**Kick-off: granule-spreading drone for rice fields**

Rice growers and their contractors still walk flooded paddies to spread pesticide granules. They need a battery-powered multirotor drone that does it from the air. We plan 150 machines a year.

**The job**
- Carry 5 kg of granules, 1 to 4 mm in size, at about 0.9 kg per litre.
- Spread 1 to 2.5 kg a minute, adjustable in flight, over a swath of at least 3.5 m from a height of 2 m.
- Hover fully loaded for 10 minutes on a 22.2 V battery, drawing about 1,700 W, with no rotor above 4,400 rpm.
- Weigh 8 kg with its battery, without granules.
- Have full thrust of at least 1.6 times the loaded weight. With one rotor lost, there must be enough thrust left to bring the machine down.

**Landing**
- Fully loaded at 1 m/s on flat ground, also with sideways drift (friction 0.3), and at 3 g on a ridge.

**Size**
- At most 1.9 m across in flight and 0.7 m high.
- The growers' truck rack is 1.4 m long. It is 1.05 m wide over its middle 0.7 m, but corner posts leave only 0.35 m at both ends. The machine must pack into it.

**Use**
- Outdoors, in the wet, among pesticide dust.
- Refilled with all covers on. The granule equipment comes off without tools.
- The battery can be cut off from outside.
- Our liquid kit must fit later: two nozzles with 10 mm bodies, about 1 m apart.

**Who makes it**
We are a light-engineering firm with machining, welding, sheet-metal work, printing and assembly. Outside suppliers do castings, extrusions, mouldings, springs, coatings and electronics.

---

## What 5 kg in the air asks for

My parts list comes to about 9.2 kg with the battery, so I size for 14.2 kg loaded, or 139 N. That is 23.2 N per rotor with six rotors.

- **Hover:** a 533 mm propeller sweeps 0.223 m². Ideal power is √(23.2³ / (2 × 1.225 × 0.223)) = 151 W. With a figure of merit of 0.65 and drives at 82%, six take 151 × 6 / 0.65 / 0.82 = 1,700 W.
- **Battery:** 22.2 V × 16 Ah × 0.8 = 284 Wh, which gives 10 minutes.
- **Landing:** ½ × 14.2 × 1² = 7.1 J. If the rotors still carry the weight, and legs and frame spring 10 mm, each of four legs sees 7.1 / (4 × ½ × 0.010) = 355 N. I take 370 N, plus 111 N outward for drift.
- **Ridge:** 3 × 139 / 2 = 209 N per skid. Between the feet that is 209 × 0.160 / 4 = 8.4 N m, or 56 MPa. At a skid's end it would be 209 × 0.207 = 43 N m, or 288 MPa against 275. Tipping eases the force there; by how much must be worked out, or the skid needs a thicker wall.

## Six rotors, and how they pack

| Choice | Taken | Rejected, and why |
|---|---|---|
| Rotors | Six on a 575 mm radius | Four: losing one leaves no balanced set. Eight of this size with the same 42 mm tip gap: 2.04 m across |
| Front and rear arms | Swing level by 30° at the root | Fixed: rotors stand 575 apart where the rack gives 350. Folding down: they strike the hopper |
| Side arms | Elbow 415 from the centre, folding 90° forward | Straight: 1.23 m wide. Hinged at the root: they sweep into the leg blocks between the plates |
| Hopper | Long funnel, 680 × 204 | Round, 204 across and equally high: about 4 litres where 5.6 are needed, and its filler lies under the frame |
| Legs | Four free cantilevers | Skids tied together: the tie crosses the way by which hopper and spreader come off |

Two plates, 31.75 mm apart, hold the root pivots, side beams and leg blocks. The battery sits on top under the canopy, and the hopper hangs below on the rotors' centre.

## Arms that fold but don't droop

One milled knuckle serves all six arms. It clamps the tube, and its two lugs turn on an 8 mm stainless post in polymer bushes. Full thrust of 42 N at 460 mm gives 19.3 N m at a root pivot. The bushes' centres are 23.6 mm apart, so each takes 820 N, or 17 MPa.

The tube is 25.4 × 0.9. Its weakest section is the pin hole inside the knuckle: 42 × 0.42 = 17.6 N m over 344 mm³ is 51 MPa. Even three times that at the hole's edge stays below the 275 MPa yield.

Post and plates carry thrust, so in steady flight the lock only meets motor torque: 1.4 N m / 24 mm = 58 N on a 6 mm spring plunger. The arm's sideways push in a drifting landing has still to be worked out. The root plungers stand under the canopy and can't be pulled in flight trim. The side ones hang in the open, and all six can be left in their rest position, unlocked. They need a mark that shows this before take-off, which the model lacks.

## Legs that survive a drifting landing

At the socket's mouth the moment is 370 × 0.130 + 111 × 0.3875 = 91 N m. A plain 15.875 × 0.9 tube (150 mm³) would see over 600 MPa and yield even in 7075-T6. A 180 mm sleeve bonded inside the top raises the section to 248 mm³ and brings the stress to 371 MPa, against 500. Below the sleeve 57 N m remains, which makes 386 MPa.

The socket hangs on four M3 screws of class 10.9 that pass through both plates. I estimate 3.2 kN in each inner one, or 640 MPa of 940.

## Metering and throwing the granules

A toothed shutter turns 60° under a port in the throat's floor. A rubber lip at the port's edge gives way to a trapped granule. A bent wire stirs 7 mm above the floor, clear of a 4 mm granule. A chute then slants to the left and feeds a six-vaned disc 40° on from dead ahead, which centres the fan aft. A brim keeps granules out of the propellers.

| Drive | Needs | Has |
|---|---|---|
| Rotor, hovering | 233 W at 3,270 rpm: 0.68 N m | 0.9 N m lasting |
| Rotor, 42 N | 567 W at 4,400 rpm: 1.23 N m | 1.4 N m peak |
| Disc, 1,100 rpm | 0.042 kg/s × 6.7 m/s × 0.058 m = 0.016 N m | 0.04 N m lasting |
| Gate | To be measured with granules | 1.3 × 40/22 = 2.4 N m at stall, about 2.2 after gear losses |
| Agitator | To be measured with granules | 1 N m at stall |

The rotors are direct drives whose own ball bearings carry the propellers. Both gearmotors have their own output bearings.

## Materials and processes at 150 a year

| Pieces | Material | Process and what it asks |
|---|---|---|
| Plates, closures, battery tray | 6061-T6 | Laser-cut, flat |
| Elbows, hopper brackets | 5052-H32 | Laser-cut and folded; inside radii 2.5 and 1.5 |
| Knuckles, motor clamps, sockets, feet | 6061-T6 | Milled from bar |
| Arms, beams, leg blocks, skids | 6061-T6 tube | Sawn; arms and beams drilled |
| Legs, sleeves | 7075-T6 tube | Sawn and drilled; sleeves skimmed |
| Pivot posts, agitator hub | 303 stainless | Turned |
| Standoffs, propeller adapters, disc hub | 6061-T6 | Turned |
| Hopper | HDPE | Rotationally moulded, necks cut open |
| Canopy | ASA sheet | Formed over a tool; sides lean in |
| Spreader housings, disc, caps, nozzle holders | ASA | Printed on a flat face |
| Gate; its pinion | Acetal; PETG | Laser-cut; printed |
| Agitator | 304 wire | One bend |
| Hopper rods, antenna mast | 6061-T6 bar | Sawn, tapped at both ends |
| Circuit boards | FR4 | Etched, parts soldered on |
| Seals, pads, lead clamps | EPDM, foam | Laser-cut |

Carbon plates and tubes would be lighter. I stay with aluminium because spacers and plungers clinch into the plates, which needs sheet that flows, and because pins and bolts cross the tubes. Motors, folding propellers, controllers, battery, avionics, servo and gearmotors are bought.

## Power and leads past the hinges

Hovering takes 1,700 / 22.2 = 77 A, through connectors rated for 110 A. A loop key under the frame is the main switch. The main leads run side by side, so that their fields largely cancel at the compass. Arm leads pass each pivot on the inside of the fold, so folding slackens them. Rubber clamps keep the pull off the solder joints. If the radio link is lost, the gate shuts and the machine returns and lands.

## Building and servicing it

The lower plate comes first, with its brackets, power board and loom. Beams, elbows and finished arms follow, then leg blocks, upper plate and landing gear. The spreader is built apart and screwed to the hopper. Propellers, battery and canopy come last, and the loop key after them.

For service, four knobs are slackened and the hopper is lifted 6 mm, drawn 11 mm forward and lowered. One plug frees its wiring. An arm's controller also unplugs.

## Against the brief

| Target | Verdict |
|---|---|
| 5 kg of granules (5.6 l) | Estimated 7 l pour in; to be tested |
| 1 to 2.5 kg/min; 3.5 m swath | To be tested |
| 10 minutes, 1,700 W | **Missed:** 16 Ah just reach it on paper with the spreader off and no reserve, and the thicker plate's weight will take it below 10. The battery must be larger; its charge and weight have to be worked out once the plate's weight is known, and the flight time tested |
| 4,400 rpm | Full thrust is planned at this speed; to be tested |
| 8 kg | **Missed:** about 9.2 kg, which all sums here carry. Carbon plates and tubes would save part of the excess, but cost the clinched joints. Question to the buyer: will 9.2 kg do, plus what the thicker plate and the larger battery add? |
| Thrust 1.6 × weight | 6 × 42 / 139 = 1.8; thrust to be tested |
| One rotor lost | Its opposite idles; 4 × 42 = 168 N against 139 N, thrust to be tested. **Open:** the rotors turn alternately, so the four left tie yaw to tilt and can't hold the heading. The flight controller needs a mode that brings the machine down turning |
| Landings | **Missed with drift:** legs and screws hold on paper, but the lower plate may dent until it is thicker round the leading pivot posts; the skids' ends on a ridge are open too; drop test needed |
| 1.9 m across, 0.7 m high | Met: 1.68 m and 0.59 m |
| Truck rack | Met: 1.20 m of 1.4 long, 0.93 m of 1.05 wide, 0.22 m of 0.35 at the ends |
| Wet and dust | Canopy, seals, drains and varnished boards; to be tested |
| Refill with covers on, tool-free removal, outside cut-off | Met: fillers 240 mm from the centre, outside the canopy's 186 mm radius; four knobs and a plug; loop key under the frame |
| Liquid kit | Eyes 1.04 m apart and 10 + 0.5 = 10.5 mm wide, as 10 mm would leave the nozzles' bodies no play; fit to be tested |

These weak spots remain:

- A sideways landing may dent the lower plate at the leading pivot posts. The drop test should look there. The plate must be thicker round these posts; how much has to be worked out for the drifting landing, and it adds weight.
- The hopper's floor rises only 126 mm over 298 mm toward its ends, or 23°. Granules may lie there until flight shakes them down. The stirring wire doesn't reach them, so unless a trial empties the hopper, its floor must be steeper or get a shaker.
- The charge must be weighed, half to each end.
- The canopy comes off before the root arms fold, and folded arms are held by friction only. Every machine therefore needs hook-and-loop straps to hold them on the truck; where they grip best has to be tried in the rack.

I haven't yet put the thicker plate, the larger battery, these straps or the plungers' marks into the model that follows. All four hold up its release, and so does the straps' trial in the rack.

design.py (build123d, millimetres) builds the pieces and their assembly, and ends with product, the parts list, where each made piece names the folder of its shop programs. Its other words: bodies: what moves as one, the first standing still; joins: how the copies of a body hold; joints: a tree, each at 0 in the pose drawn; stops: copies that meet at the end of a range; couples: gears, screws, belts and cables; cables: drawn only; order: each copy with the way it comes from, and how far; show: about six seconds of the product at work; carries: the load of its use; yearly: how many are made in a year; spec: the ratings, loads, sizes and flows of such a product; drives: what moves each axis; tools: tool points with their payload; balances: it walks, flies, swims or balances. Part 1 of 3:

FILE: design.py
"""Six-rotor agricultural drone with a granule spreader. The nose points to +y; arm 1 lies along +x."""
import math

from build123d import *


# ---- Screw holes
M3_CLEAR, M4_CLEAR, M5_CLEAR = 3.4, 4.5, 5.5
M3_CORE, M4_CORE, M5_CORE = 2.5, 3.3, 4.2
PILOT, PILOT_CLEAR = 2.3, 3.4  # for 2.9 tapping screws in printed pieces
SPACER_D, SPACER_H = 4.2, 8  # self-clinching M3 standoff
CLINCH_HOLE = 5.4  # self-clinching M4 nut

ARM_Z, MOTOR_R = 445, 575
GAP = 31.75  # between the plates: the height of the side beams' tube
LOWER_T, UPPER_T = 1.9, 1.21
LOWER_TOP, UPPER_Z = ARM_Z - GAP / 2, ARM_Z + GAP / 2
LOWER_Z, UPPER_TOP = LOWER_TOP - LOWER_T, UPPER_Z + UPPER_T
PLATE_FLAT, PLATE_FLAT_W, PLATE_CORNER = 175, 72, 10
CLOSURE_R, CLOSURE_W, CLOSURE_T, CLOSURE_ANGLES = 167, 66, 1.21, (30, 150, 210, 330)
TAB_W, TAB_PITCH, TAB_PLAY = 12, 40, 0.2
STANDOFF_D, STANDOFF_HOLE, STANDOFF_THREAD = 7.938, 8.1, 9
WINDOW_D, UPPER_WINDOW_AT, HATCH, HATCH_CORNER = 42, (84, 63), (74, 170), 18
END_WINDOW_AT, END_WINDOW_D, REAR_WINDOW_Y, REAR_WINDOW_D = (46, 141), 28, -124, 46
BOARD_HATCH, BOARD_HATCH_CORNER = (106, 98), 6  # the power board is reached through it

ARM_D, ARM_SEAT, ARM_WALL, ARM_END = 25.4, 25.5, 0.9, 595
ROOT_R, ELBOW_R = 115, 415  # where the pivots stand
ROOT_FOLD, ELBOW_FOLD = 30, 90
PIVOT_R = (ELBOW_R, ROOT_R, ROOT_R, ELBOW_R, ROOT_R, ROOT_R)
FOLD = (ELBOW_FOLD, ROOT_FOLD, -ROOT_FOLD, -ELBOW_FOLD, ROOT_FOLD, -ROOT_FOLD)
SIDE_ARMS, ROOT_ARMS = (0, 3), (1, 2, 4, 5)
POST_D, POST_THREAD, PIVOT_HOLE = 7.96, 11, 5.2  # runs in an 8 mm bush
BUSH_D, BUSH_BORE, BUSH_H = 10, 8, 6
LATCH_R, LATCH_PIN, LATCH_SEAT = 24, 5.97, (7.5, 6.05)  # a spring plunger locks each open arm, those at the roots under the canopy; its seat is a radial slot
LATCH_HOLE, LATCH_SHANK = 8.5, 8.59  # the hole is reamed, and the sheet flows into the shank's undercut, which is not drawn
LATCH_BODY, LATCH_KNOB, LATCH_GUIDE, LATCH_REACH, LATCH_STROKE = (12.7, 10), (18, 7), 2.5, 7.5, 6.5
STOP_R, STOP_SCREW, STOP_HEAD, STOP_SLOT, STOP_OVER = 12, 4, 7, 7.5, 1  # the arm can swing 1 degree past open, so that the plunger always finds its seat
PIN_D, PIN_CLEAR, KNUCKLE_PIN_X, KNUCKLE_PIN_L, MOUNT_PIN_L = 3, 3.1, 40, 30, 32  # a spring pin clocks each end of the tube
KNUCKLE_PLAY, WAVE_WASHER = 0.7, (13.8, 8.2)  # a light wave spring, 1.5 high when free, fills this gap over the knuckle; it is drawn flat
KNUCKLE_LOW, KNUCKLE_HIGH = -GAP / 2, GAP / 2 - KNUCKLE_PLAY
LUG_W, LUG_FILLET, KNUCKLE_SHOULDER, TUBE_STOP, KNUCKLE_END = 14, 6.5, 28, 31, 61
KNUCKLE_BACK, KNUCKLE_EAR, KNUCKLE_EAR_H, KNUCKLE_CORNER, LEAD_WAY = 15, 23, 12, 3, 17
SLIT, PINCH_X, PINCH_Y, PINCH_SEAT, COUNTERBORE = 1.5, (37, 54), 18, 5, 6.6
BEAM_W, BEAM_WALL, BEAM_START, BEAM_END = 25.4, 0.9, 60, ELBOW_R - 11
BEAM_ROOT_POSTS, BEAM_ELBOW_POSTS = (72, 155), (ELBOW_R - 33, ELBOW_R - 19)
CHANNEL_IN, CHANNEL_OUT, CHANNEL_WEB, CHANNEL_OPEN = 40, 27, 17.5, 26.5
CHANNEL_T, CHANNEL_BEND, CHANNEL_CORNER, CHANNEL_TONGUE = 1.9, 2.5, 4, 20
TRIM_L, TRIM_W, TRIM_GRIP, TRIM_NOSE = 26, 4.4, 4, 2.5  # covers the beam's edge that the leads fold round
NOZZLE_R, NOZZLE_W, NOZZLE_WALL, NOZZLE_DROP, NOZZLE_STEM, NOZZLE_EYE = 519, 18, 3, 54, 18, 10.5
NOZZLE_EAR, NOZZLE_EAR_W, NOZZLE_BOLT = 25, 10, 20

# ---- Rotors
MOUNT_L, MOUNT_BACK, MOUNT_W, MOUNT_CORNER = 32, 17, 38, 6
MOUNT_GRIP, MOUNT_BOLTS, MOUNT_SEAT, MOUNT_EAR, MOUNT_BACK_W = 15, (8, 31), 14, 12, 25
MOUNT_SPLIT = 0.5  # the halves stand twice this apart and never meet, so that the screws' whole force squeezes the tube
MOTOR_PCD, MOTOR_D, MOTOR_H, MOTOR_BASE_D, MOTOR_BASE_H, MOTOR_SHAFT = 30, 70, 36, 46, 6, 8
MOTOR_Z = ARM_Z + MOUNT_BACK
ADAPTER_D, ADAPTER_H, PROP_BOLTS = 28, 8, 20
PROP_D, PROP_PITCH, PROP_Z = 533, 178, MOTOR_Z + MOTOR_H + ADAPTER_H
BLADE = ((33, 17), (44, 26), (66, 41), (98, 47), (140, 43), (190, 35), (235, 25), (258, 16), (PROP_D / 2, 7))  # radius, chord
BLADE_PIN_R, BLADE_PIN, BLADE_ROOT_W, BLADE_ROOT_T, BLADE_FOLD, FORK_T, FORK_W = 19, 4, 18, 7, 90, 2.5, 28
FORK_H = BLADE_ROOT_T + 2 * FORK_T
PROP_ANGLE, SENSE = (62, 26, 51, 45, 77, 40), (1, -1) * 3  # 1 turns anticlockwise, seen from above
BLADE_SET = [-44 if m == 8 else 0 for m in range(12)]
BLADE_STOW = 85
ESC, ESC_X, ESC_BOLTS = (54, 30, 8), -18, 18
ESC_END, ARM_PLUG, ARM_PLUG_NOSE = ESC_X + ESC[0] / 2, (10, 20, 8), (6, 14, 4)

LEG_D, LEG_WALL, LEG_SPLAY, LEG_TOP_X, LEG_Y, SKID_L = 15.875, 0.9, 19, 126, 80, 590
FOOT_D, FOOT_W, FOOT_SHOULDER, FOOT_SPIGOT_D, FOOT_SPIGOT, FOOT_BOLT, FOOT_CORE = 20, 16, 13, 13.8, 36, 39, 8
SKID_Z, SKID_SEAT = FOOT_D / 2, 16
LEG_SPAN = (LOWER_Z - SKID_Z) / math.cos(math.radians(LEG_SPLAY))  # along the leg, from the plate to the skid's axis
SKID_X = LEG_TOP_X + LEG_SPAN * math.sin(math.radians(LEG_SPLAY))
SOCKET_IN, SOCKET_OUT, SOCKET_W, SOCKET_FLANGE, SOCKET_BOSS, SOCKET_CORNER, SOCKET_FLANGE_CORNER = 15, 13, 24, 14, 20, 6, 3
SOCKET_L, SOCKET_BOLT, SOCKET_BORE, SOCKET_SCREWS, SOCKET_THREAD, SOCKET_DRILL = 42, 28, 16, (17, 17), 7, 9
BLOCK_W, BLOCK_WALL, BLOCK_CORNER = 22.225, 0.9, 1.5  # square tube round the four screws
LEG_L = LEG_SPAN - SOCKET_FLANGE - FOOT_SHOULDER
SLEEVE_D, SLEEVE_WALL, SLEEVE_L, SLEEVE_LEAD_IN = 13.9, 0.9, 180, 0.3  # bonded inside the top of each leg

# ---- Canopy
CANOPY_Z, CANOPY_T = 430, 1.05
CANOPY = ((186, 0, 0), (173, 131, 36), (128, 139, 40), (92, 153, 90), (0, 158, 600))  # radius, height, rounding
NOTCH_H, SIDE_NOTCH_W, ROOT_NOTCH_W, ROOT_NOTCH_SHIFT = 40, 34, 78, 6
BUFFER_D, BUFFER_L, BUFFER_STUD, BUFFER_SOCKET = 10, 15, 8, 5

# ---- Hopper
HOPPER_L, HOPPER_W, HOPPER_END_W, HOPPER_SIDE_L, HOPPER_WALL = 680, 204, 116, 340, 2
HOPPER_END_R, HOPPER_SIDE_R, HOPPER_EDGE_R, HOPPER_CROWN_IN = 42, 150, 12, 22
NECK_D, NECK_Z, FUNNEL_Z, BAND_Z, SHOULDER_Z, HOPPER_TOP = 84, 189, 215, 341, 385, 400
FILLER_Y, FILLER_TOP, NECK_LEAD_IN = 240, 417, 1  # a filler at each end: 7 to 8 litres pour in, and lie under the rotors' centre
NECK_LUG_D, NECK_LUG_H, NECK_LUG_Z, NECK_FLARE = 9, 2.5, 409.5, 1.5
CAP_H, CAP_WALL, CAP_TOP, CAP_PLAY, CAP_RIBS = 18.5, 4.5, 1.5, 0.6, 12
CAP_LEAD, CAP_TURN, CAP_RESERVE = 24, 240, 40  # the grooves' lead, their angle, and how much of it is left when the cap is shut
CAP_SEAL, CAP_SEAL_T, CAP_SEAL_GAP = (85, 76), 3, 2
CAP_Z = FILLER_TOP + CAP_SEAL_GAP + CAP_TOP - CAP_H
ROD_D, ROD_HOLE, ROD_Y, ROD_Z, ROD_THREAD, ROD_DRILL = 7.938, 8.2, 120, 376, 13, 17  # the play round the rods, behind the brackets, vents the hopper
BRACKET_T, BRACKET_BEND, BRACKET_X, BRACKET_LOW, BRACKET_FLANGE, BRACKET_CORNER = 1.21, 1.5, 102.5, 360, 20, 14
BRACKET_REAR, BRACKET_FRONT = -140, 128
HOOK_LIFT, HOOK_SHIFT = 6, 11  # with its knobs slackened the hopper still hangs, and is lifted and drawn forward to come off
BRACKET_SCREW_X, BRACKET_SCREW_Y = 91, (-85, -35, 35, 85)

# ---- Spreader; the throat stands on the z axis
WALL, BOSS_D = 2, 7.4
HOUSING_Z, COLLAR_Z, COLLAR_FLOOR, COLLAR_TOP, COLLAR_D, COLLAR_PLAY = 174, 186, 3, 211, 92, 0.3
NECK_SEAL_BORE, NECK_SEAL, NECK_SEAL_Z, NECK_SQUEEZE = 83, 3, 205, 0.18  # a greased O-ring keeps the rain out of the throat
COLLAR_BOSS, COLLAR_SCREW_Z, COLLAR_SCREW_ANGLES, INSERT_D, NECK_HOLE = 52, 200, (0, 120, 240), 5, 4.2
LUG_R, LUG_ANGLES = 51, (60, 300)
PORT_IN, PORT_OUT, PORT_ANGLE, CHUTE_WALL = 17, 34, 46, 1.6
WIPER_T, WIPER_ANGLE, WIPER_LIP = 2, 25, 10  # the gate shuts against a rubber lip, which gives way to a granule
FUNNEL_LEAN, CHUTE_SHIFT = 32, (-22, -1)  # the chute feeds the disc 40 degrees on from dead ahead, which centres the fan aft
BOX_IN, BOX_OUT, BOX_W, BOX_Z, BOX_WINDOW = 39, 105, 58, 128, (34, 9)
MODULE, GATE_TEETH, PINION_TEETH, BACKLASH = 2, 40, 22, 0.3
GATE_T, GATE_ROOM, GATE_TRAVEL, GATE_SECTOR, GATE_BORE, GATE_WINDOW = 5, 5.5, 60, 10, 28, PORT_ANGLE + 4
GATE_Z = COLLAR_Z - GATE_ROOM
GATE_RING_IN, GATE_SPIGOT_R = 12.2, 13.8
SERVO_X = -MODULE * (GATE_TEETH + PINION_TEETH) / 2
SERVO, SERVO_SHAFT_IN, SERVO_HOLES, SERVO_EAR_Z, SERVO_EAR_T = (40, 20, 37.5), 10, (49, 10), 163.5, 2.5  # standard 40 x 20 servo
SERVO_MID = SERVO_X - SERVO[0] / 2 + SERVO_SHAFT_IN
HORN_D, HORN_T, HORN_BOLTS, PINION_Z, PINION_T, PINION_SEAT = 20, 2.5, 14, 179.5, 6, 3.5
LEAD_HOLE, LEAD_SLOT, LEAD_Z = 12, 7, 141  # both pass the servo's plug
COLUMN_D = 76
COLUMN_SCREWS = ((33, 30), (33, 150), (33, 210), (40.5, 320))
LEAD_GROOVE, KERB_H, DRAIN_D, TRAY_DRAIN_R, DRUM_DRAIN_Y = 4, 2.5, 4, 41, 28
DRUM_D, DRUM_Y, DRUM_Z, ROOF_Z, ROOF_T, DRUM_SCREW_R, DRUM_SCREW_ANGLES = 132, -52, 70, 123, 3.2, 61, (10, 170, 240, 300)
GLAND_AT = (42, -44)
GASKET_T, GASKET_GAP, GASKET_W, GASKET_STOP_D, ROOF_EAR_Y = 2, 1.2, 4, 6, 50
BRIM_T, BRIM_REAR, WING_TIP, WING_Z, GUARD_R = 2, -132, (119, -108), 50, 68
DISC_D, DISC_Z, DISC_T, VANES, VANE_H, VANE_T, VANE_IN = 116, 52, 2, 6, 10, 2, 17
GEARMOTOR_D, GEARMOTOR_BOLTS, GEARMOTOR_BOSS, GEARMOTOR_SHAFT, GEARMOTOR_SHAFT_L, GEARMOTOR_FLAT = 25, 17, 7, 4, 12, 1.5
DISC_MOTOR_L, AGITATOR_MOTOR_L = 48, 52
HUB_D, HUB_H, HUB_FLANGE_D, HUB_FLANGE, HUB_PCD, HUB_SET_Z, HUB_PILOT = 11, 12, 25, 4.5, 18, 9, (8, 2)
STIR_D, STIR_Z, STIR_H, STIR_BORE_H, STIR_SET_Z, STIR_WIRE_Z, STIR_HOLE = 10, 177.5, 29, 10, 4, 20.5, 10.6
WIRE_D, WIRE_TAIL, WIRE_ARM, WIRE_BEND, WIRE_ANGLE, WIRE_RISE = 4, 5, 20, 6, 84, 32  # 7 over the floor, so that no granule wedges
V_RING = (9, 3, 4.5)  # VA-10: free bore, section and fitted width
DOG_D, DOG_L, DOG_HOLE, WIRE_SCREW_L = 2.5, 2, 2.6, 8  # the set screw's point keys the wire

# ---- Boards, battery and avionics, all under covers
BOARD_T, BOARD_CORNER = 1.6, 3
POWER_BOARD, POWER_HOLES, POWER_PAD_R, POWER_PAD_Y, SIGNAL_PLUG_R = (100, 92), (84, 76), 42, 4.4, 31
MAIN_PADS, BRANCH_PLUGS, POWER_HEADER, PLUG_H = (7, 16), (6, -38), (0, -4), 6
MAIN_WIRE_HOLE, ARM_WIRE_HOLE = 4.4, 3
POWER_TOP = LOWER_Z + SPACER_H + BOARD_T
DRIVER_BOARD, DRIVER_Y, DRIVER_HOLES, DRIVER_POST = (76, 32), -83, (67, 23), 7.8
DRIVER_Z = DRUM_Z + WALL + DRIVER_POST
DRIVER_PLUGS = {"supply": (22, 10.5), "servo": (-19.3, 11.5), "agitator": (9, -12), "disc": (22, -9.8)}
TRAY, TRAY_T, TRAY_SCREWS, STRAP_Y, STRAP_W, STRAP_T = (104, 200), 1.21, (92, 150), 45, 20, 1.5
BATTERY, PAD_T = (76, 195, 66), 2
TRAY_Z = UPPER_Z + SPACER_H
BATTERY_Z = TRAY_Z + TRAY_T + PAD_T
MAINS_Y, MAINS_BOLTS, MAINS_BODY, MAINS_FLANGE, MAINS_PLUG_H, MAINS_PLAY = 132, 44, (34, 17, 16), 5, 18, 0.2
MAINS_Z = UPPER_Z - MAINS_FLANGE
KEY_AT, KEY_Z = (140, 41), LOWER_TOP + MAINS_FLANGE  # the loop key hangs under the frame, beside the hopper
CONTROLLER, CONTROLLER_X, FOAM_T = (50, 82, 16), -112, 3
RECEIVER, RECEIVER_AT, ANTENNA = (46, 26, 13), (112, 24), (50, 14)
MAST_FLATS, MAST_H, MAST_THREAD, MAST_DRILL, MAST_STUD = 7.938, 91, 9, 12, 16
ANTENNA_STUD, ANTENNA_LIFT = 12, 5  # the satellite receiver is turned until its compass points ahead, and a jam nut locks it so
ANTENNA_Z = UPPER_TOP + MAST_H + ANTENNA_LIFT
REGULATOR, REGULATOR_AT, LAMP, LAMP_AT, LAMP_HOLE = (22, 42, 10), (13, -92), (25, 25, 7), (-148, -32), 7
OUTLET_AT, OUTLET_D = (126, -38), 12
CLAMP, CLAMP_T, CLAMP_FOOT, CLAMP_BARB, CLAMP_SLIT = (21, 27.5), 4, 13, (0.8, 3), 1.6
CLAMP_R = [57 if k in SIDE_ARMS else 64 for k in range(6)]
ARM_LEADS = ((3.2, 6.3, 3), (3.2, -6.3, 3), (1.6, 5.4, 8))  # diameter and place in the clamp: toward the fold, and over the arm's axis

UP = (Align.CENTER, Align.CENTER, Align.MIN)
DOWN = (Align.CENTER, Align.CENTER, Align.MAX)


def polar(radius, angle, y=0):
    """The point at that radius along a ray, and y to its left."""
    c, s = math.cos(math.radians(angle)), math.sin(math.radians(angle))
    return (radius * c - y * s, radius * s + y * c)


def corners(x, y):
    return [(x, y), (-x, y), (-x, -y), (x, -y)]


def grid(size):
    return corners(size[0] / 2, size[1] / 2)


BEAM_POSTS = [(side * x, 0) for side in (1, -1) for x in BEAM_ROOT_POSTS]
ELBOW_POSTS = [(side * x, 0) for side in (1, -1) for x in BEAM_ELBOW_POSTS]
FRAME_POSTS = BEAM_POSTS + [(0, 160), (0, -160)]
MAST_AT = FRAME_POSTS[0]
PIVOTS = [polar(r, 60 * k) for k, r in enumerate(PIVOT_R)]
DECK_LATCHES = [polar(ROOT_R + LATCH_R, 60 * k) for k in ROOT_ARMS]
SOCKET_HOLES = [(x + dx, y + dy) for x, y in corners(LEG_TOP_X, LEG_Y) for dx, dy in grid(SOCKET_SCREWS)]
BRACKET_HOLES = [(side * BRACKET_SCREW_X, y) for side in (1, -1) for y in BRACKET_SCREW_Y]
MOTOR_HOLES = [polar(MOTOR_PCD / 2, 45 + 90 * k) for k in range(4)]
BOX_HOLES = [(x, side * (BOX_W / 2 - BOSS_D / 2)) for x in (-BOX_IN - 8, -BOX_OUT + BOSS_D / 2) for side in (1, -1)]
LUG_HOLES = [polar(LUG_R, a) for a in LUG_ANGLES]
COLUMN_HOLES = [polar(r, a) for r, a in COLUMN_SCREWS]
DRUM_HOLES = [(x, y + DRUM_Y) for x, y in (polar(DRUM_SCREW_R, a) for a in DRUM_SCREW_ANGLES)]
ROOF_HOLES = DRUM_HOLES + [(0, ROOF_EAR_Y)]
FILLERS = [(0, -FILLER_Y), (0, FILLER_Y)]
SERVO_SCREWS = [(SERVO_MID + x, y) for x, y in grid(SERVO_HOLES)]
DRIVER_SCREWS = [(x, y + DRIVER_Y) for x, y in grid(DRIVER_HOLES)]


# ---- Sketches that several pieces share
def stop_slot(fold):
    """The track of the stop screw's head about a pivot; the head meets its ends just past open, and folded."""
    short = math.degrees((STOP_SLOT - STOP_HEAD) / 2 / STOP_R)
    way = math.copysign(1, fold)
    with BuildSketch() as slot:
        with BuildLine(mode=Mode.PRIVATE) as track:
            CenterArc((0, 0), STOP_R, way * (short - STOP_OVER), fold + way * (STOP_OVER - 2 * short))
        SlotArc(track.wire(), STOP_SLOT)
    return slot.sketch


def mains_cutout():
    with BuildSketch() as cutout:
        RectangleRounded(MAINS_BODY[0] + 2 * MAINS_PLAY, MAINS_BODY[1] + 2 * MAINS_PLAY, 3)
        with GridLocations(MAINS_BOLTS, 0, 2, 1):
            Circle(M3_CLEAR / 2)
    return cutout.sketch


def plate_sketch():
    with BuildSketch() as plate:
        Polygon(*[polar(PLATE_FLAT, 30 + 60 * k, side * PLATE_FLAT_W / 2) for k in range(6) for side in (-1, 1)], align=None)
        fillet(plate.vertices(), PLATE_CORNER)
        with Locations(FRAME_POSTS):
            Circle(M4_CLEAR / 2, mode=Mode.SUBTRACT)
        with Locations([PIVOTS[k] for k in ROOT_ARMS]):
            Circle(PIVOT_HOLE / 2, mode=Mode.SUBTRACT)
        with Locations([Location(polar(CLOSURE_R + CLOSURE_T / 2, a, side * TAB_PITCH / 2), a) for a in CLOSURE_ANGLES for side in (1, -1)]):
            Rectangle(CLOSURE_T + TAB_PLAY, TAB_W + 2 * TAB_PLAY, mode=Mode.SUBTRACT)
        with Locations(SOCKET_HOLES):
            Circle(M3_CLEAR / 2, mode=Mode.SUBTRACT)
        with Locations(corners(*END_WINDOW_AT)):
            Circle(END_WINDOW_D / 2, mode=Mode.SUBTRACT)
        with Locations(LAMP_AT):
            Circle(LAMP_HOLE / 2, mode=Mode.SUBTRACT)
    return plate.sketch


def sector(inner, outer, middle, angle, corner=2):
    with BuildSketch() as window:
        with BuildLine():
            a = CenterArc((0, 0), inner, middle - angle / 2, angle)
            b = CenterArc((0, 0), outer, middle - angle / 2, angle)
            Line(a @ 0, b @ 0)
            Line(a @ 1, b @ 1)
        make_face()
        fillet(window.vertices(), corner)
    return window.sketch


def chute_sketch(wall=0, travel=0):
    """The granules' way down, 1 wider all round than the gate's window, or than all that it sweeps."""
    with BuildSketch() as chute:
        add(sector(PORT_IN, PORT_OUT, 270 + travel / 2, GATE_WINDOW + travel))
        offset(amount=1 + wall)
    return chute.sketch


def wiper_sketch(play=0):
    with BuildSketch() as wiper:
        add(sector(PORT_IN - 2, PORT_OUT + 2, 270 + (PORT_ANGLE + WIPER_ANGLE) / 2, WIPER_ANGLE, 1))
        if play:
            offset(amount=play)
    return wiper.sketch


def tooth_sketch(teeth):
    """One tooth along +x, pressure angle 20 degrees; each flank is the arc through three points of its involute."""
    pitch = MODULE * teeth / 2
    base, root, tip = pitch * math.cos(math.radians(20)), pitch - 1.25 * MODULE, pitch + MODULE
    roll = lambda r: math.tan(math.acos(base / r)) - math.acos(base / r)
    half = lambda r: math.degrees((math.pi * MODULE - BACKLASH) / 4 / pitch + roll(pitch) - roll(r))
    with BuildSketch() as tooth:
        with BuildLine():
            for side in (1, -1):
                ThreePointArc([polar(r, side * half(r)) for r in (base + 0.2, pitch, tip)])
            Line(polar(tip, half(tip)), polar(tip, -half(tip)))
            Polyline([polar(r, side * half(base + 0.2)) for r, side in ((base + 0.2, 1), (root - 1, 1), (root - 1, -1), (base + 0.2, -1))])
        make_face()
    return tooth.sketch


def head_sketch(inset=0):
    """The plan of the metering head: the round throat, and the servo's room beside it."""
    with BuildSketch() as head:
        Circle(COLLAR_D / 2 - inset)
        with Locations((-BOX_OUT / 2, 0)):
            RectangleRounded(BOX_OUT - 2 * inset, BOX_W - 2 * inset, BOSS_D / 2 - inset)
        if not inset:
            for angle in LUG_ANGLES:
                with Locations(polar(LUG_R - 5, angle)):
                    SlotCenterToCenter(10, BOSS_D, rotation=angle)
    return head.sketch


def drum_sketch(inset=0):
    with BuildSketch() as drum:
        Circle(COLUMN_D / 2 - inset)
        with Locations((0, DRUM_Y)):
            Circle(DRUM_D / 2 - inset)
    return drum.sketch


# ---- Centre frame
def make_lower_plate():
    """Closed under the power board, against spray and granules from below."""
    with BuildPart() as plate:
        with BuildSketch():
            add(plate_sketch())
            for k in ROOT_ARMS:
                with Locations(Location(PIVOTS[k], 60 * k)):
                    add(stop_slot(FOLD[k]), mode=Mode.SUBTRACT)
            with Locations([Location(polar(r, 60 * k), 60 * k) for k, r in enumerate(CLAMP_R)]):
                Rectangle(CLAMP_T, CLAMP_FOOT - 0.4, mode=Mode.SUBTRACT)
            with Locations(Location(KEY_AT, 90)):
                add(mains_cutout(), mode=Mode.SUBTRACT)
            for places, d in ((BRACKET_HOLES, M4_CLEAR), (grid(POWER_HOLES), SPACER_D), ([OUTLET_AT], OUTLET_D + 0.3)):
                with Locations(places):
                    Circle(d / 2, mode=Mode.SUBTRACT)
        extrude(amount=LOWER_T)
    return plate.part


def make_upper_plate():
    with BuildPart() as plate:
        with BuildSketch():
            add(plate_sketch())
            RectangleRounded(*HATCH, HATCH_CORNER, mode=Mode.SUBTRACT)
            RectangleRounded(*BOARD_HATCH, BOARD_HATCH_CORNER, mode=Mode.SUBTRACT)
            with Locations((0, MAINS_Y)):
                add(mains_cutout(), mode=Mode.SUBTRACT)
            for places, d in ((grid(TRAY_SCREWS), SPACER_D), (corners(*UPPER_WINDOW_AT), WINDOW_D), ([(0, REAR_WINDOW_Y)], REAR_WINDOW_D), (DECK_LATCHES, LATCH_HOLE)):
                with Locations(places):
                    Circle(d / 2, mode=Mode.SUBTRACT)
        extrude(amount=UPPER_T)
    return plate.part


def make_side_closure():
    with BuildPart() as closure:
        with BuildSketch():
            Rectangle(CLOSURE_W, GAP)
            with GridLocations(TAB_PITCH, 0, 2, 1):
                Rectangle(TAB_W, GAP + 2 * UPPER_T)
            Circle(M4_CLEAR / 2, mode=Mode.SUBTRACT)
        extrude(amount=CLOSURE_T)
    return closure.part


def tapped_pillar(d, thread, core, depth):
    with BuildPart() as pillar:
        Cylinder(d / 2, GAP, align=UP)
        chamfer(pillar.edges().filter_by(GeomType.CIRCLE), 0.3)
        Hole(core / 2)
        with Locations(Plane.XY.offset(GAP), -Plane.XY):
            Hole(thread / 2, depth)
    return pillar.part


def make_standoff():
    return tapped_pillar(STANDOFF_D, 4, M4_CORE, STANDOFF_THREAD)


def make_pivot_post():
    return tapped_pillar(POST_D, 5, M5_CORE, POST_THREAD)


def make_side_beam():
    with BuildPart() as beam:
        with BuildSketch(Plane.YZ.offset(BEAM_START)):
            RectangleRounded(BEAM_W, GAP, 1.5)
            RectangleRounded(BEAM_W - 2 * BEAM_WALL, GAP - 2 * BEAM_WALL, 1.5 - BEAM_WALL, mode=Mode.SUBTRACT)
        extrude(amount=BEAM_END - BEAM_START)
        with Locations([(x, 0) for x in BEAM_ROOT_POSTS + BEAM_ELBOW_POSTS]):
            Hole(STANDOFF_HOLE / 2)
    return beam.part


def make_right_elbow():
    """A channel about the pivot, open to the front; a tongue on its lower flange carries the plunger."""
    with BuildPart() as elbow:
        with BuildSketch(Plane.YZ.offset(-CHANNEL_IN)) as section:
            with Locations((-CHANNEL_WEB, 0)):
                Rectangle(CHANNEL_WEB + CHANNEL_OPEN, GAP + 2 * CHANNEL_T, align=(Align.MIN, Align.CENTER))
            fillet(section.vertices().group_by(Axis.X)[0], CHANNEL_BEND + CHANNEL_T)
            with Locations((CHANNEL_T - CHANNEL_WEB, 0)):
                RectangleRounded(2 * CHANNEL_IN, GAP, CHANNEL_BEND, align=(Align.MIN, Align.CENTER), mode=Mode.SUBTRACT)
        extrude(amount=CHANNEL_IN + CHANNEL_OUT)
        fillet(elbow.edges().filter_by(Axis.Z).group_by(Axis.Y)[-1], CHANNEL_CORNER)
        with Locations((LATCH_R, 0, -GAP / 2)):
            Cylinder(CHANNEL_TONGUE / 2, CHANNEL_T, align=DOWN)
        Hole(PIVOT_HOLE / 2)
        with Locations([(x - ELBOW_R, 0) for x in BEAM_ELBOW_POSTS]):
            Hole(M4_CLEAR / 2)
        extrude(stop_slot(ELBOW_FOLD), amount=GAP, dir=(0, 0, -1), mode=Mode.SUBTRACT)
        with Locations((LATCH_R, 0)):
            Cylinder(LATCH_HOLE / 2, GAP, align=DOWN, mode=Mode.SUBTRACT)
    return elbow.part


def make_left_elbow():
    with BuildPart() as elbow:
        add(make_right_elbow())
        mirror(about=Plane.YZ, mode=Mode.REPLACE)
    return elbow.part


# ---- Arms
def knuckle_section():
    flat, ear = LUG_W / 2, KNUCKLE_EAR_H / 2
    with BuildSketch() as section:
        Polygon((-KNUCKLE_BACK, -flat), (-flat, KNUCKLE_LOW), (flat, KNUCKLE_LOW), (KNUCKLE_EAR, -ear),
                (KNUCKLE_EAR, ear), (flat, KNUCKLE_HIGH), (-flat, KNUCKLE_HIGH), (-KNUCKLE_BACK, flat), align=None)
        fillet([v for v in section.vertices() if abs(v.X) > flat + 1], KNUCKLE_CORNER)
    return section.sketch


def knuckle_plan():
    with BuildSketch() as plan:
        SlotCenterPoint((KNUCKLE_SHOULDER / 2, 0), (0, 0), LUG_W)
        with Locations((KNUCKLE_SHOULDER, 0)):
            Rectangle(KNUCKLE_END - KNUCKLE_SHOULDER, 2 * KNUCKLE_EAR + 4, align=(Align.MIN, Align.CENTER))
        fillet([v for v in plan.vertices() if abs(v.X - KNUCKLE_SHOULDER) + abs(abs(v.Y) - LUG_W / 2) < 0.01], LUG_FILLET)
    return plan.sketch


def latch_seat():
    with BuildSketch() as seat:
        with Locations((LATCH_R, 0)):
            SlotOverall(*LATCH_SEAT)
    return seat.sketch


def make_arm_knuckle():
    """The pivot is the z axis and the tube lies along +x."""
    with BuildPart() as knuckle:
        with BuildSketch(Plane.YZ.offset(-LUG_W)):
            add(knuckle_section())
        extrude(amount=KNUCKLE_END + LUG_W)
        extrude(knuckle_plan(), amount=GAP, both=True, mode=Mode.INTERSECT)
        with Locations(Plane.YZ.offset(KNUCKLE_END)):
            CounterSinkHole(ARM_SEAT / 2, ARM_SEAT / 2 + 0.5, KNUCKLE_END - TUBE_STOP, 90)
            Hole(LEAD_WAY / 2)
        with Locations(Plane.XY.offset(KNUCKLE_HIGH), -Plane.XY.offset(KNUCKLE_LOW)):
            CounterSinkHole(BUSH_D / 2, BUSH_D / 2 + 0.3, GAP / 2, 90)
        extrude(latch_seat(), amount=GAP, both=True, mode=Mode.SUBTRACT)
        with Locations((STOP_R, 0, 0)):
            Cylinder(STOP_SCREW / 2, GAP, align=DOWN, mode=Mode.SUBTRACT)
        with Locations((KNUCKLE_PIN_X, 0, 0)):
            Hole(PIN_D / 2)
        with Locations((KNUCKLE_END / 2 + 8, KNUCKLE_EAR, 0)):
            Box(KNUCKLE_END, 2 * KNUCKLE_EAR, SLIT, mode=Mode.SUBTRACT)
        with Locations([(x, PINCH_Y, PINCH_SEAT) for x in PINCH_X]):
            Cylinder(COUNTERBORE / 2, GAP, align=UP, mode=Mode.SUBTRACT)
            Cylinder(M3_CLEAR / 2, PINCH_SEAT, align=DOWN, mode=Mode.SUBTRACT)
            Cylinder(1.5, GAP, align=DOWN, mode=Mode.SUBTRACT)
    return knuckle.part


def tube(d, wall, length):
    with BuildPart() as length_of_tube:
        with BuildSketch():
            Circle(d / 2)
            Circle(d / 2 - wall, mode=Mode.SUBTRACT)
        extrude(amount=length)
    return length_of_tube.part


def arm_pins(pivot):
    """Where the two spring pins cross an arm's tube, from its inner end."""
    return (KNUCKLE_PIN_X - TUBE_STOP, MOTOR_R - pivot - TUBE_STOP)


def arm_tube(pivot):
    with BuildPart() as arm:
        add(tube(ARM_D, ARM_WALL, ARM_END - pivot - TUBE_STOP))
        with Locations([(0, 0, z) for z in arm_pins(pivot)]):
            Cylinder(PIN_CLEAR / 2, 2 * ARM_D, rotation=(0, 90, 0), mode=Mode.SUBTRACT)
    return arm.part


def make_long_arm():
    return arm_tube(ROOT_R)


def make_short_arm():
    return arm_tube(ELBOW_R)


def mount_half():
    """A solid block round half of the tube, which lies along x; its screws stand close beside the seat."""
    with BuildPart() as half:
        with Locations((0, 0, MOUNT_SPLIT)):
            Box(MOUNT_GRIP, MOUNT_W, MOUNT_BACK - MOUNT_SPLIT, align=UP)
        Cylinder(ARM_D / 2, MOUNT_GRIP, rotation=(0, 90, 0), mode=Mode.SUBTRACT)
    return half.part


def mount_platform():
    with BuildSketch() as platform:
        Rectangle(MOUNT_L, MOUNT_W)
        chamfer(platform.vertices(), MOUNT_CORNER)
    return platform.sketch


def make_motor_saddle():
    with BuildPart() as saddle:
        add(mount_half())
        with BuildSketch(Plane.XY.offset(MOUNT_SEAT)):
            add(mount_platform())
        extrude(amount=MOUNT_BACK - MOUNT_SEAT)
        Hole(PIN_D / 2)
        with Locations(grid(MOUNT_BOLTS)):
            Hole(1.5)
        with Locations(MOTOR_HOLES):
            Hole(M3_CLEAR / 2)
    return saddle.part


def make_motor_cap():
    with BuildPart() as cap:
        add(mount_half())
        with Locations((0, 0, MOUNT_EAR)), GridLocations(0, MOUNT_W, 1, 2):
            Box(MOUNT_GRIP, MOUNT_W - MOUNT_BACK_W, MOUNT_BACK, align=UP, mode=Mode.SUBTRACT)
        Hole(PIN_D / 2)
        with Locations(grid(MOUNT_BOLTS)):
            Hole(M3_CLEAR / 2)
        with GridLocations(0, ESC_BOLTS, 1, 2):
            Hole(1.5)
    return cap.part


def make_propeller_adapter():
    with BuildPart() as adapter:
        Cylinder(ADAPTER_D / 2, ADAPTER_H, align=UP)
        Hole(MOTOR_SHAFT / 2)
        chamfer(adapter.edges().filter_by(GeomType.CIRCLE), 0.4)
        with GridLocations(PROP_BOLTS, 0, 2, 1):
            Hole(M3_CLEAR / 2)
    return adapter.part


def make_nozzle_holder():
    """An eye for the nozzle of a liquid kit, which is not fitted; the arm passes along z and the stem hangs toward -y."""
    with BuildPart() as holder:
        with BuildSketch():
            Circle(ARM_D / 2 + NOZZLE_WALL)
            SlotCenterPoint((0, (NOZZLE_STEM / 2 - NOZZLE_DROP) / 2), (0, 0), NOZZLE_STEM)
            RectangleRounded(NOZZLE_EAR_W, NOZZLE_EAR, 1.5, align=(Align.CENTER, Align.MIN))
            Circle(ARM_D / 2, mode=Mode.SUBTRACT)
            Rectangle(SLIT, 2 * NOZZLE_EAR, align=(Align.CENTER, Align.MIN), mode=Mode.SUBTRACT)
            with Locations((0, NOZZLE_STEM / 2 - NOZZLE_DROP)):
                Circle(NOZZLE_EYE / 2, mode=Mode.SUBTRACT)
        extrude(amount=NOZZLE_W / 2, both=True)
        with Locations(Plane.XY.offset(NOZZLE_W / 2), -Plane.XY.offset(-NOZZLE_W / 2)):
            CounterSinkHole(ARM_D / 2, ARM_D / 2 + 0.5, NOZZLE_W, 90)
        with Locations((0, NOZZLE_BOLT, 0)):
            Cylinder(M3_CLEAR / 2, 2 * NOZZLE_EAR_W, rotation=(0, 90, 0), mode=Mode.SUBTRACT)
    return holder.part


# ---- Landing gear
SOCKET_FACE = Plane.XY.rotated((0, LEG_SPLAY, 0))


def make_leg_socket():
    """The leg lies along -z; the slanted face through the origin bears on the lower plate."""
    with BuildPart() as socket:
        with BuildSketch(Plane.XY.offset(-SOCKET_FLANGE)):
            with Locations(((SOCKET_OUT - SOCKET_IN) / 2, 0)):
                RectangleRounded(SOCKET_IN + SOCKET_OUT, SOCKET_W, SOCKET_FLANGE_CORNER)
        extrude(amount=2 * SOCKET_FLANGE)
        split(bisect_by=SOCKET_FACE, keep=Keep.BOTTOM)
        with BuildSketch(Plane.XY.offset(-SOCKET_L)):
            RectangleRounded(SOCKET_BOSS, SOCKET_BOSS, SOCKET_CORNER)
        extrude(amount=SOCKET_L - SOCKET_FLANGE)
        with Locations(-Plane.XY.offset(-SOCKET_L)):
            CounterSinkHole(SOCKET_BORE / 2, SOCKET_BORE / 2 + 0.5, SOCKET_L - SOCKET_FLANGE, 90)
        with Locations((0, 0, -SOCKET_BOLT)):
            Cylinder(M3_CLEAR / 2, SOCKET_W, rotation=(90, 0, 0), mode=Mode.SUBTRACT)
        with Locations(SOCKET_FACE), GridLocations(*SOCKET_SCREWS, 2, 2):
            Hole(1.5, SOCKET_THREAD)
            Hole(M3_CORE / 2, SOCKET_DRILL)
    return socket.part


def make_leg_block():
    """Stands over a leg's socket, and hands the leg's moment to both plates."""
    with BuildPart() as block:
        with BuildSketch():
            RectangleRounded(BLOCK_W, BLOCK_W, BLOCK_CORNER)
            offset(amount=-BLOCK_WALL, mode=Mode.SUBTRACT)
        extrude(amount=GAP)
    return block.part


LEG_BOLTS = (FOOT_BOLT - FOOT_SHOULDER, LEG_L - SOCKET_BOLT + SOCKET_FLANGE)


def make_leg():
    with BuildPart() as leg:
        add(tube(LEG_D, LEG_WALL, LEG_L))
        with Locations([(0, 0, z) for z in LEG_BOLTS]):
            Cylinder(M3_CLEAR / 2, 2 * LEG_D, rotation=(90, 0, 0), mode=Mode.SUBTRACT)
    return leg.part


SLEEVE_BOLT = SLEEVE_L - SOCKET_BOLT + SOCKET_FLANGE


def make_leg_sleeve():
    """Doubles the leg's wall where a landing bends it most; it ends flush with the leg's top, and the leg's bolt crosses both."""
    with BuildPart() as sleeve:
        add(tube(SLEEVE_D, SLEEVE_WALL, SLEEVE_L))
        chamfer(sleeve.edges().filter_by(GeomType.CIRCLE).group_by(SortBy.RADIUS)[-1], SLEEVE_LEAD_IN)
        with Locations((0, 0, SLEEVE_BOLT)):
            Cylinder(M3_CLEAR / 2, 2 * SLEEVE_D, rotation=(90, 0, 0), mode=Mode.SUBTRACT)
    return sleeve.part


def foot_sketch():
    with BuildSketch() as foot:
        Circle(FOOT_D / 2)
        Rectangle(FOOT_D, FOOT_SHOULDER, align=(Align.CENTER, Align.MIN))
    return foot.sketch


def make_foot():
    """A slim tee: the skid passes along y, and the spigot plugs the leg."""
    with BuildPart() as foot:
        with BuildSketch(Plane.XZ):
            add(foot_sketch())
        extrude(amount=FOOT_W / 2, both=True)
        with Locations((0, 0, FOOT_SHOULDER)):
            Cylinder(FOOT_SPIGOT_D / 2, FOOT_SPIGOT, align=UP)
        chamfer(foot.edges().sort_by(Axis.Z)[-1], 0.5)
        with Locations((0, 0, FOOT_SHOULDER + FOOT_SPIGOT)):
            Hole(FOOT_CORE / 2, FOOT_SHOULDER + FOOT_SPIGOT)
        with Locations(Plane.XZ.offset(FOOT_W / 2), -Plane.XZ.offset(-FOOT_W / 2)):
            CounterSinkHole(SKID_SEAT / 2, SKID_SEAT / 2 + 0.3, FOOT_W, 90)
        with Locations((0, 0, FOOT_BOLT)):
            Cylinder(M3_CLEAR / 2, FOOT_W, rotation=(90, 0, 0), mode=Mode.SUBTRACT)
    return foot.part


def make_skid():
    return tube(LEG_D, LEG_WALL, SKID_L)


# ---- Canopy
NOTCHES = [(60 * k, SIDE_NOTCH_W) for k in SIDE_ARMS] + [(60 * k + math.copysign(ROOT_NOTCH_SHIFT, FOLD[k]), ROOT_NOTCH_W) for k in ROOT_ARMS]


def canopy_body(inset=0):
    """The drum, its shoulder and its crown, as a solid."""
    (rim, _, _), (shoulder, high, _) = CANOPY[:2]
    rows = ((2 * rim - shoulder, -high, 0), *CANOPY[1:])
    with BuildPart() as body:
        with BuildSketch(Plane.XZ) as whole:
            Polygon(*[(side * r, z) for side, half in ((1, rows[:-1]), (-1, rows[::-1])) for r, z, _ in half], align=None)
            for r, z, rounding in rows[1:]:
                fillet(whole.vertices().sort_by_distance((r, z, 0))[0], rounding)
            if inset:
                offset(amount=-inset)
            split(bisect_by=Plane.YZ)
        revolve()
        split(bisect_by=Plane.XY)
    return body.part


def make_canopy():
    with BuildPart() as canopy:
        add(canopy_body())
        add(canopy_body(CANOPY_T), mode=Mode.SUBTRACT)
        for angle, width in NOTCHES:
            with Locations(Location(polar(CANOPY[0][0], angle), angle)):
                Box(40, width, 2 * NOTCH_H, mode=Mode.SUBTRACT)
        for angle in CLOSURE_ANGLES:
            with Locations(Plane((*polar(CANOPY[0][0], angle), ARM_Z - CANOPY_Z), z_dir=(*polar(1, angle), 0))):
                Hole(M4_CLEAR / 2, 10)
    return canopy.part


# ---- Hopper
def hopper_plan(share=1, inset=0):
    """The long eight-sided plan with round corners; as the share falls to 0 it closes on the round neck."""
    lean = math.degrees(math.atan2(HOPPER_W - HOPPER_END_W, HOPPER_L - HOPPER_SIDE_L))
    side = (HOPPER_W / 2 - HOPPER_SIDE_R, HOPPER_SIDE_L / 2 - HOPPER_SIDE_R * math.tan(math.radians(lean / 2)), HOPPER_SIDE_R, 0, lean)
    end = (HOPPER_END_W / 2 - HOPPER_END_R * math.tan(math.radians(45 - lean / 2)), HOPPER_L / 2 - HOPPER_END_R, HOPPER_END_R, lean, 90)
    front = [side, end] + [(-x, y, r, 180 - b, 180 - a) for x, y, r, a, b in (end, side)]
    ease = 0 if share else 1
    arcs = [[Vector(way * share * x, way * share * y) + way * Vector(polar(share * r + (1 - share) * NECK_D / 2 - inset, angle))
             for angle in (a + ease, (a + b) / 2, b - ease)] for way in (1, -1) for x, y, r, a, b in front]
    edges = []
    for arc, following in zip(arcs, arcs[1:] + arcs[:1]):
        edges.append(Edge.make_three_point_arc(*arc))
        middle = (arc[2] + following[0]).normalized() * (NECK_D / 2 - inset)
        edges.append(Edge.make_line(arc[2], following[0]) if share else Edge.make_three_point_arc(arc[2], middle, following[0]))
    return Face(Wire(edges))


def hopper_body(wall=0):
    """Funnel, upright band, rounded shoulder and three necks as one solid; with a wall, the room inside."""
    blend, lift, steps = HOPPER_EDGE_R / 2, 0.6 * wall, [k / 4 for k in range(5)]
    level = lambda z, share=1, inset=0: hopper_plan(share, inset + wall).moved(Pos(0, 0, z - NECK_Z))
    throat = level(FUNNEL_Z + lift, 0)
    knee = [level(BAND_Z + lift + blend * (2 * t - 1), 1 - blend / (BAND_Z - FUNNEL_Z) * (1 - t) ** 2) for t in steps]
    shoulder = [level(SHOULDER_Z + (HOPPER_TOP - wall - SHOULDER_Z) * math.sin(1.35 * t) / math.sin(1.35), 1, HOPPER_CROWN_IN * (1 - math.cos(1.35 * t))) for t in steps]
    with BuildPart() as body:
        Cylinder(NECK_D / 2 - wall, FUNNEL_Z - NECK_Z + lift, align=UP)
        extrude(knee[-1], amount=SHOULDER_Z - BAND_Z - lift - blend, dir=(0, 0, 1))
        for rows in ([throat, knee[0]], knee, shoulder):
            loft(rows)
        with Locations([(x, y, SHOULDER_Z - NECK_Z) for x, y in FILLERS]):
            Cylinder(NECK_D / 2 - wall, FILLER_TOP - SHOULDER_Z, align=UP)
        with Locations([(x, y, HOPPER_TOP + NECK_FLARE - 0.4 * wall - NECK_Z) for x, y in FILLERS]):
            Cone(NECK_D / 2 - wall + 3 * NECK_FLARE, NECK_D / 2 - wall, 3 * NECK_FLARE, align=DOWN)
        foot = NECK_LUG_D / 2 + 1 - 0.4 * wall
        with Locations([(x, y, NECK_LUG_Z - NECK_Z) for x, y in FILLERS]), PolarLocations(NECK_D / 2 - 1 - wall, 2):
            Cone(foot, foot - NECK_LUG_H - 1, NECK_LUG_H + 1, rotation=(0, 90, 0), align=UP)
    return body.part


def make_hopper():
    with BuildPart() as hopper:
        add(hopper_body())
        chamfer(hopper.edges().group_by(Axis.Z)[0], NECK_LEAD_IN)
        add(hopper_body(HOPPER_WALL), mode=Mode.SUBTRACT)
        with Locations([(0, side * ROD_Y, ROD_Z - NECK_Z) for side in (1, -1)]):
            Cylinder(ROD_HOLE / 2, 2 * HOPPER_W, rotation=(0, 90, 0), mode=Mode.SUBTRACT)
        for angle in COLLAR_SCREW_ANGLES:
            with Locations(Plane((*polar(NECK_D / 2, angle), COLLAR_SCREW_Z - NECK_Z), z_dir=(*polar(1, angle), 0))):
                Hole(NECK_HOLE / 2, 10)
    return hopper.part


def cap_groove():
    """One start of the cap's thread; the lug bears on its lower flank."""
    start = NECK_LUG_Z - CAP_Z + 0.2 - CAP_LEAD * (CAP_TURN - CAP_RESERVE) / 360
    deep, half = NECK_LUG_H + CAP_PLAY, NECK_LUG_D / 2 + 0.25
    with BuildPart() as groove:
        with BuildLine() as path:
            Helix(CAP_LEAD, CAP_LEAD * CAP_TURN / 360, NECK_D / 2, center=(0, 0, start))
        with BuildSketch(Plane.XZ), Locations((NECK_D / 2, start)):
            Polygon((0, -half), (deep, deep - half), (deep, half - deep), (0, half), align=None)
        sweep(path=path.wire(), is_frenet=True)
    return groove.part


def make_filler_cap():
    """Its mouth is at z = 0; two steep grooves run on the neck's lugs, and half a turn draws the seal onto the rim."""
    bore, outer = NECK_D / 2 + CAP_PLAY, NECK_D / 2 + CAP_WALL
    with BuildPart() as cap:
        with BuildSketch(Plane.XZ):
            Polygon((bore + 1, 0), (outer, 0), (outer, CAP_H - 1), (outer - 1, CAP_H), (0, CAP_H), (0, CAP_H - CAP_TOP), (bore, CAP_H - CAP_TOP), (bore, 1), align=None)
        revolve()
        with PolarLocations(outer + 0.3, CAP_RIBS, 15):
            Cylinder(1.5, CAP_H - 1, align=UP)
        with PolarLocations(0, 2, CAP_RESERVE - CAP_TURN):
            add(cap_groove(), mode=Mode.SUBTRACT)
    return cap.part


def make_cap_seal():
    return tube(CAP_SEAL[0], (CAP_SEAL[0] - CAP_SEAL[1]) / 2, CAP_SEAL_T)

def make_hopper_rod():
    with BuildPart() as rod:
        Cylinder(ROD_D / 2, 2 * BRACKET_X, align=UP)
        with Locations(Plane.XY.offset(2 * BRACKET_X), -Plane.XY):
            Hole(2.5, ROD_THREAD)
            Hole(M5_CORE / 2, ROD_DRILL)
    return rod.part


def make_antenna_mast():
    """Hexagon bar, so that a spanner can draw it down on its stud."""
    with BuildPart() as mast:
        with BuildSketch():
            RegularPolygon(MAST_FLATS / 2, 6, major_radius=False)
        extrude(amount=MAST_H)
        with Locations(Plane.XY.offset(MAST_H), -Plane.XY):
            Hole(2, MAST_THREAD)
            Hole(M4_CORE / 2, MAST_DRILL)
    return mast.part


def hook_slot():
    """The way of a knob's stud from its seat at the origin: up, forward, and down out of the bracket."""
    drop = ROD_Z + HOOK_LIFT - BRACKET_LOW
    with BuildSketch() as slot:
        SlotCenterPoint((0, HOOK_LIFT / 2), (0, 0), M5_CLEAR)
        SlotCenterPoint((HOOK_SHIFT / 2, HOOK_LIFT), (0, HOOK_LIFT), M5_CLEAR)
        SlotCenterPoint((HOOK_SHIFT, HOOK_LIFT - drop / 2), (HOOK_SHIFT, HOOK_LIFT), M5_CLEAR)
        fillet([v for v in slot.vertices() if abs(v.Y - HOOK_LIFT + M5_CLEAR / 2) < 0.01], 2)
    return slot.sketch


def make_right_hopper_bracket():
    """An angle along y: the flange lies under z = 0 and the web hangs outside x = 0."""
    drop = LOWER_Z - BRACKET_LOW
    with BuildPart() as bracket:
        with BuildSketch(Plane.XZ.offset(-BRACKET_FRONT)) as section:
            Polygon((-BRACKET_FLANGE, 0), (-BRACKET_FLANGE, -BRACKET_T), (0, -BRACKET_T), (0, -drop), (BRACKET_T, -drop), (BRACKET_T, 0), align=None)
            fillet(section.vertices().sort_by_distance((0, -BRACKET_T, 0))[0], BRACKET_BEND)
            fillet(section.vertices().sort_by_distance((BRACKET_T, 0, 0))[0], BRACKET_BEND + BRACKET_T)
        extrude(amount=BRACKET_FRONT - BRACKET_REAR, dir=(0, -1, 0))
        fillet(bracket.edges().filter_by(Axis.X).group_by(Axis.Z)[0], BRACKET_CORNER)
        with Locations([(BRACKET_SCREW_X - BRACKET_X, y, 0) for y in BRACKET_SCREW_Y]):
            Hole(CLINCH_HOLE / 2, 5)
        with BuildSketch(Plane.YZ), Locations([(side * ROD_Y, ROD_Z - LOWER_Z) for side in (1, -1)]):
            add(hook_slot())
        extrude(amount=BRACKET_T, mode=Mode.SUBTRACT)
    return bracket.part


def make_left_hopper_bracket():
    with BuildPart() as bracket:
        add(make_right_hopper_bracket())
        mirror(about=Plane.XZ, mode=Mode.REPLACE)
    return bracket.part


# ---- Spreader; each piece stands on z = 0 as it is printed
def make_collar():
    """Takes the hopper's neck; its floor has the metering port and is the lid of the gate housing."""
    height, seal = COLLAR_TOP - COLLAR_Z, NECK_SEAL_Z - COLLAR_Z
    groove, low, high = NECK_D / 2 + (1 - NECK_SQUEEZE) * NECK_SEAL, seal - 0.6 * NECK_SEAL, seal + 0.45 * NECK_SEAL
    with BuildPart() as collar:
        extrude(head_sketch(), amount=COLLAR_FLOOR)
        with BuildSketch():
            Circle(COLLAR_D / 2)
            with PolarLocations(COLLAR_BOSS - 5, len(COLLAR_SCREW_ANGLES)):
                RectangleRounded(10, 12, 2)
        extrude(amount=height)
        with Locations((0, 0, height)):
            Hole(NECK_D / 2 + COLLAR_PLAY, height - COLLAR_FLOOR)
        chamfer(collar.faces().sort_by(Axis.Z)[-1].inner_wires()[0].edges(), NECK_LEAD_IN)
        with BuildSketch(Plane.XZ):
            Polygon((NECK_D / 2, low), (groove, low), (groove, high), (NECK_D / 2, high + groove - NECK_D / 2), align=None)
        revolve(mode=Mode.SUBTRACT)
        extrude(sector(PORT_IN, PORT_OUT, 270 + WIPER_LIP / 2, PORT_ANGLE + WIPER_LIP), amount=COLLAR_FLOOR, mode=Mode.SUBTRACT)
        extrude(wiper_sketch(0.15), amount=WIPER_T, mode=Mode.SUBTRACT)
        Hole(STIR_HOLE / 2)
        with Locations(BOX_HOLES + LUG_HOLES):
            Hole(PILOT_CLEAR / 2)
        for angle in COLLAR_SCREW_ANGLES:
            with Locations(Plane((*polar(COLLAR_BOSS, angle), COLLAR_SCREW_Z - COLLAR_Z), z_dir=(*polar(1, angle), 0))):
                Hole(INSERT_D / 2, 12)
    return collar.part


def make_gate_wiper():
    with BuildPart() as wiper:
        extrude(wiper_sketch(), amount=WIPER_T)
    return wiper.part


def make_gate_housing():
    """A drained tray round gate and pinion; the chute's mouth lies under the window's whole travel, and the agitator's motor hangs below."""
    height, seat = COLLAR_Z - HOUSING_Z, GATE_Z - HOUSING_Z
    with BuildPart() as housing:
        extrude(head_sketch(), amount=height)
        with BuildSketch(Plane.XY.offset(WALL)):
            add(head_sketch(WALL))
            with Locations(BOX_HOLES[:2]):
                Circle(BOSS_D / 2 - 0.1, mode=Mode.SUBTRACT)
            with Locations(BOX_HOLES[2:]):
                RectangleRounded(BOSS_D, BOSS_D, 1.5, mode=Mode.SUBTRACT)
        extrude(amount=height, mode=Mode.SUBTRACT)
        with BuildSketch():
            add(chute_sketch(CHUTE_WALL, GATE_TRAVEL))
            Circle(PORT_IN - 1.5)
        extrude(amount=seat)
        Cylinder(GATE_SPIGOT_R, height - 0.25, align=UP)
        with Locations((0, 0, WALL)):
            Cylinder(GATE_RING_IN, height, align=UP, mode=Mode.SUBTRACT)
        extrude(chute_sketch(0, GATE_TRAVEL), amount=height, mode=Mode.SUBTRACT)
        Hole(STIR_HOLE / 2)
        with Locations((SERVO_X, 0)):
            Cylinder(HORN_D / 2 + 2 + CHUTE_WALL, WALL + KERB_H, align=UP)
            Hole(HORN_D / 2 + 2)
        with PolarLocations(TRAY_DRAIN_R, 2, 90):
            Hole(DRAIN_D / 2)
        with Locations(BOX_HOLES + COLUMN_HOLES + [(0, side * GEARMOTOR_BOLTS / 2) for side in (1, -1)]):
            Hole(PILOT_CLEAR / 2)
        with Locations(LUG_HOLES):
            Hole(PILOT / 2)
    return housing.part


def make_gate():
    """A shutter with a toothed sector; it turns clockwise until its window lies under the port."""
    with BuildPart() as gate:
        with BuildSketch():
            Circle(MODULE * (GATE_TEETH / 2 - 1.25))
            step = 360 / GATE_TEETH
            with PolarLocations(0, GATE_SECTOR, 180 - step, GATE_SECTOR * step):
                add(tooth_sketch(GATE_TEETH))
            Circle(GATE_BORE / 2, mode=Mode.SUBTRACT)
            add(sector(PORT_IN, PORT_OUT, 270 + GATE_TRAVEL, GATE_WINDOW), mode=Mode.SUBTRACT)
            add(sector(PORT_IN + 2, PORT_OUT - 2, 122, 110, 4), mode=Mode.SUBTRACT)
        extrude(amount=GATE_T)
    return gate.part


def make_gate_pinion():
    with BuildPart() as pinion:
        with BuildSketch():
            Circle(MODULE * (PINION_TEETH / 2 - 1.25))
            with PolarLocations(0, PINION_TEETH, 180 / PINION_TEETH):
                add(tooth_sketch(PINION_TEETH))
        extrude(amount=PINION_T)
        with Locations((0, 0, PINION_T)), GridLocations(HORN_BOLTS, 0, 2, 1):
            CounterBoreHole(M3_CLEAR / 2, COUNTERBORE / 2, PINION_T - PINION_SEAT)
    return pinion.part


def make_servo_box():
    height, ears = HOUSING_Z - BOX_Z, SERVO_EAR_Z - BOX_Z
    with BuildPart() as box:
        with BuildSketch(), Locations((-(BOX_IN + BOX_OUT) / 2, 0)):
            RectangleRounded(BOX_OUT - BOX_IN, BOX_W, BOSS_D / 2)
        extrude(amount=height)
        with BuildSketch(Plane.XY.offset(WALL)):
            with Locations((-(BOX_IN + BOX_OUT) / 2, 0)):
                RectangleRounded(BOX_OUT - BOX_IN - 2 * WALL, BOX_W - 2 * WALL, BOSS_D / 2 - WALL)
            with Locations(BOX_HOLES):
                RectangleRounded(BOSS_D, BOSS_D, 1.5, mode=Mode.SUBTRACT)
        extrude(amount=height, mode=Mode.SUBTRACT)
        with Locations((-(BOX_IN + BOX_OUT) / 2, 0)):
            Box(BOX_OUT - BOX_IN - WALL, SERVO_HOLES[1] + BOSS_D, ears, align=UP)
        with Locations((SERVO_MID, 0, WALL)):
            Box(SERVO[0] + 1, SERVO[1] + 1, height, align=UP, mode=Mode.SUBTRACT)
        with Locations((SERVO_MID - 1, -BOX_W / 2, BOX_WINDOW[1])):
            Box(BOX_WINDOW[0], 3 * WALL, height, align=UP, mode=Mode.SUBTRACT)
        # The plug goes out through the tunnel first, and its lead slides down the groove as the servo is lowered.
        with BuildSketch(Plane.YZ.offset(-BOX_IN)), Locations((0, LEAD_Z - BOX_Z)):
            Rectangle(LEAD_SLOT, LEAD_HOLE)
            with Locations((0, LEAD_HOLE / 2)):
                Trapezoid(LEAD_SLOT, (LEAD_SLOT - LEAD_GROOVE) / 2, 45, align=(Align.CENTER, Align.MIN))
        extrude(amount=SERVO_X + BOX_IN, mode=Mode.SUBTRACT)
        with Locations((-BOX_IN - WALL, 0, LEAD_Z - BOX_Z)):
            Box(-SERVO_X - BOX_IN, LEAD_GROOVE, height, align=(Align.MAX, Align.CENTER, Align.MIN), mode=Mode.SUBTRACT)
        with Locations([(x, y, height) for x, y in BOX_HOLES] + [(x, y, ears) for x, y in SERVO_SCREWS]):
            Hole(PILOT / 2, 12)
    return box.part


def funnel(wall=0):
    """The chute in the column: as wide as the window's travel at the top, and one window wide at the foot."""
    across, lean = 360 + GATE_WINDOW / 2, math.radians(FUNNEL_LEAN)
    slope = Plane((0, 0, 0), z_dir=(*polar(math.cos(lean), across), -math.sin(lean)))
    with BuildPart() as chute:
        extrude(chute_sketch(wall, GATE_TRAVEL), amount=HOUSING_Z - ROOF_Z)
        split(bisect_by=slope.offset(wall), keep=Keep.BOTTOM)
    return chute.part


def make_column():
    """Stands on the drum's roof, which is part of it; it carries the chute and surrounds the agitator's motor."""
    height = HOUSING_Z - ROOF_Z
    with BuildPart() as column:
        extrude(drum_sketch(), amount=ROOF_T)
        chamfer(column.edges().group_by(Axis.Z)[-1].sort_by(SortBy.LENGTH)[-1], 0.8)
        with BuildSketch():
            SlotCenterPoint((0, ROOF_EAR_Y / 2), (0, ROOF_EAR_Y), 2 * BOSS_D)
        extrude(amount=ROOF_T)
        Cylinder(COLUMN_D / 2, height, align=UP)
        Hole(COLUMN_D / 2 - WALL)
        add(funnel(CHUTE_WALL))
        with Locations(COLUMN_HOLES):
            Cylinder(BOSS_D / 2, height, align=UP)
        add(funnel(), mode=Mode.SUBTRACT)
        with Locations([(x, y, height) for x, y in COLUMN_HOLES]):
            Hole(PILOT / 2, 10)
        with Locations(ROOF_HOLES):
            Hole(PILOT_CLEAR / 2)
        with Locations(GLAND_AT):
            Hole(OUTLET_D / 2 + 0.2)
        with Locations(Plane.YZ.offset(-COLUMN_D / 2 + 2 * WALL)), Locations((0, LEAD_Z - ROOF_Z)):
            Hole(LEAD_HOLE / 2, 10)
    return column.part
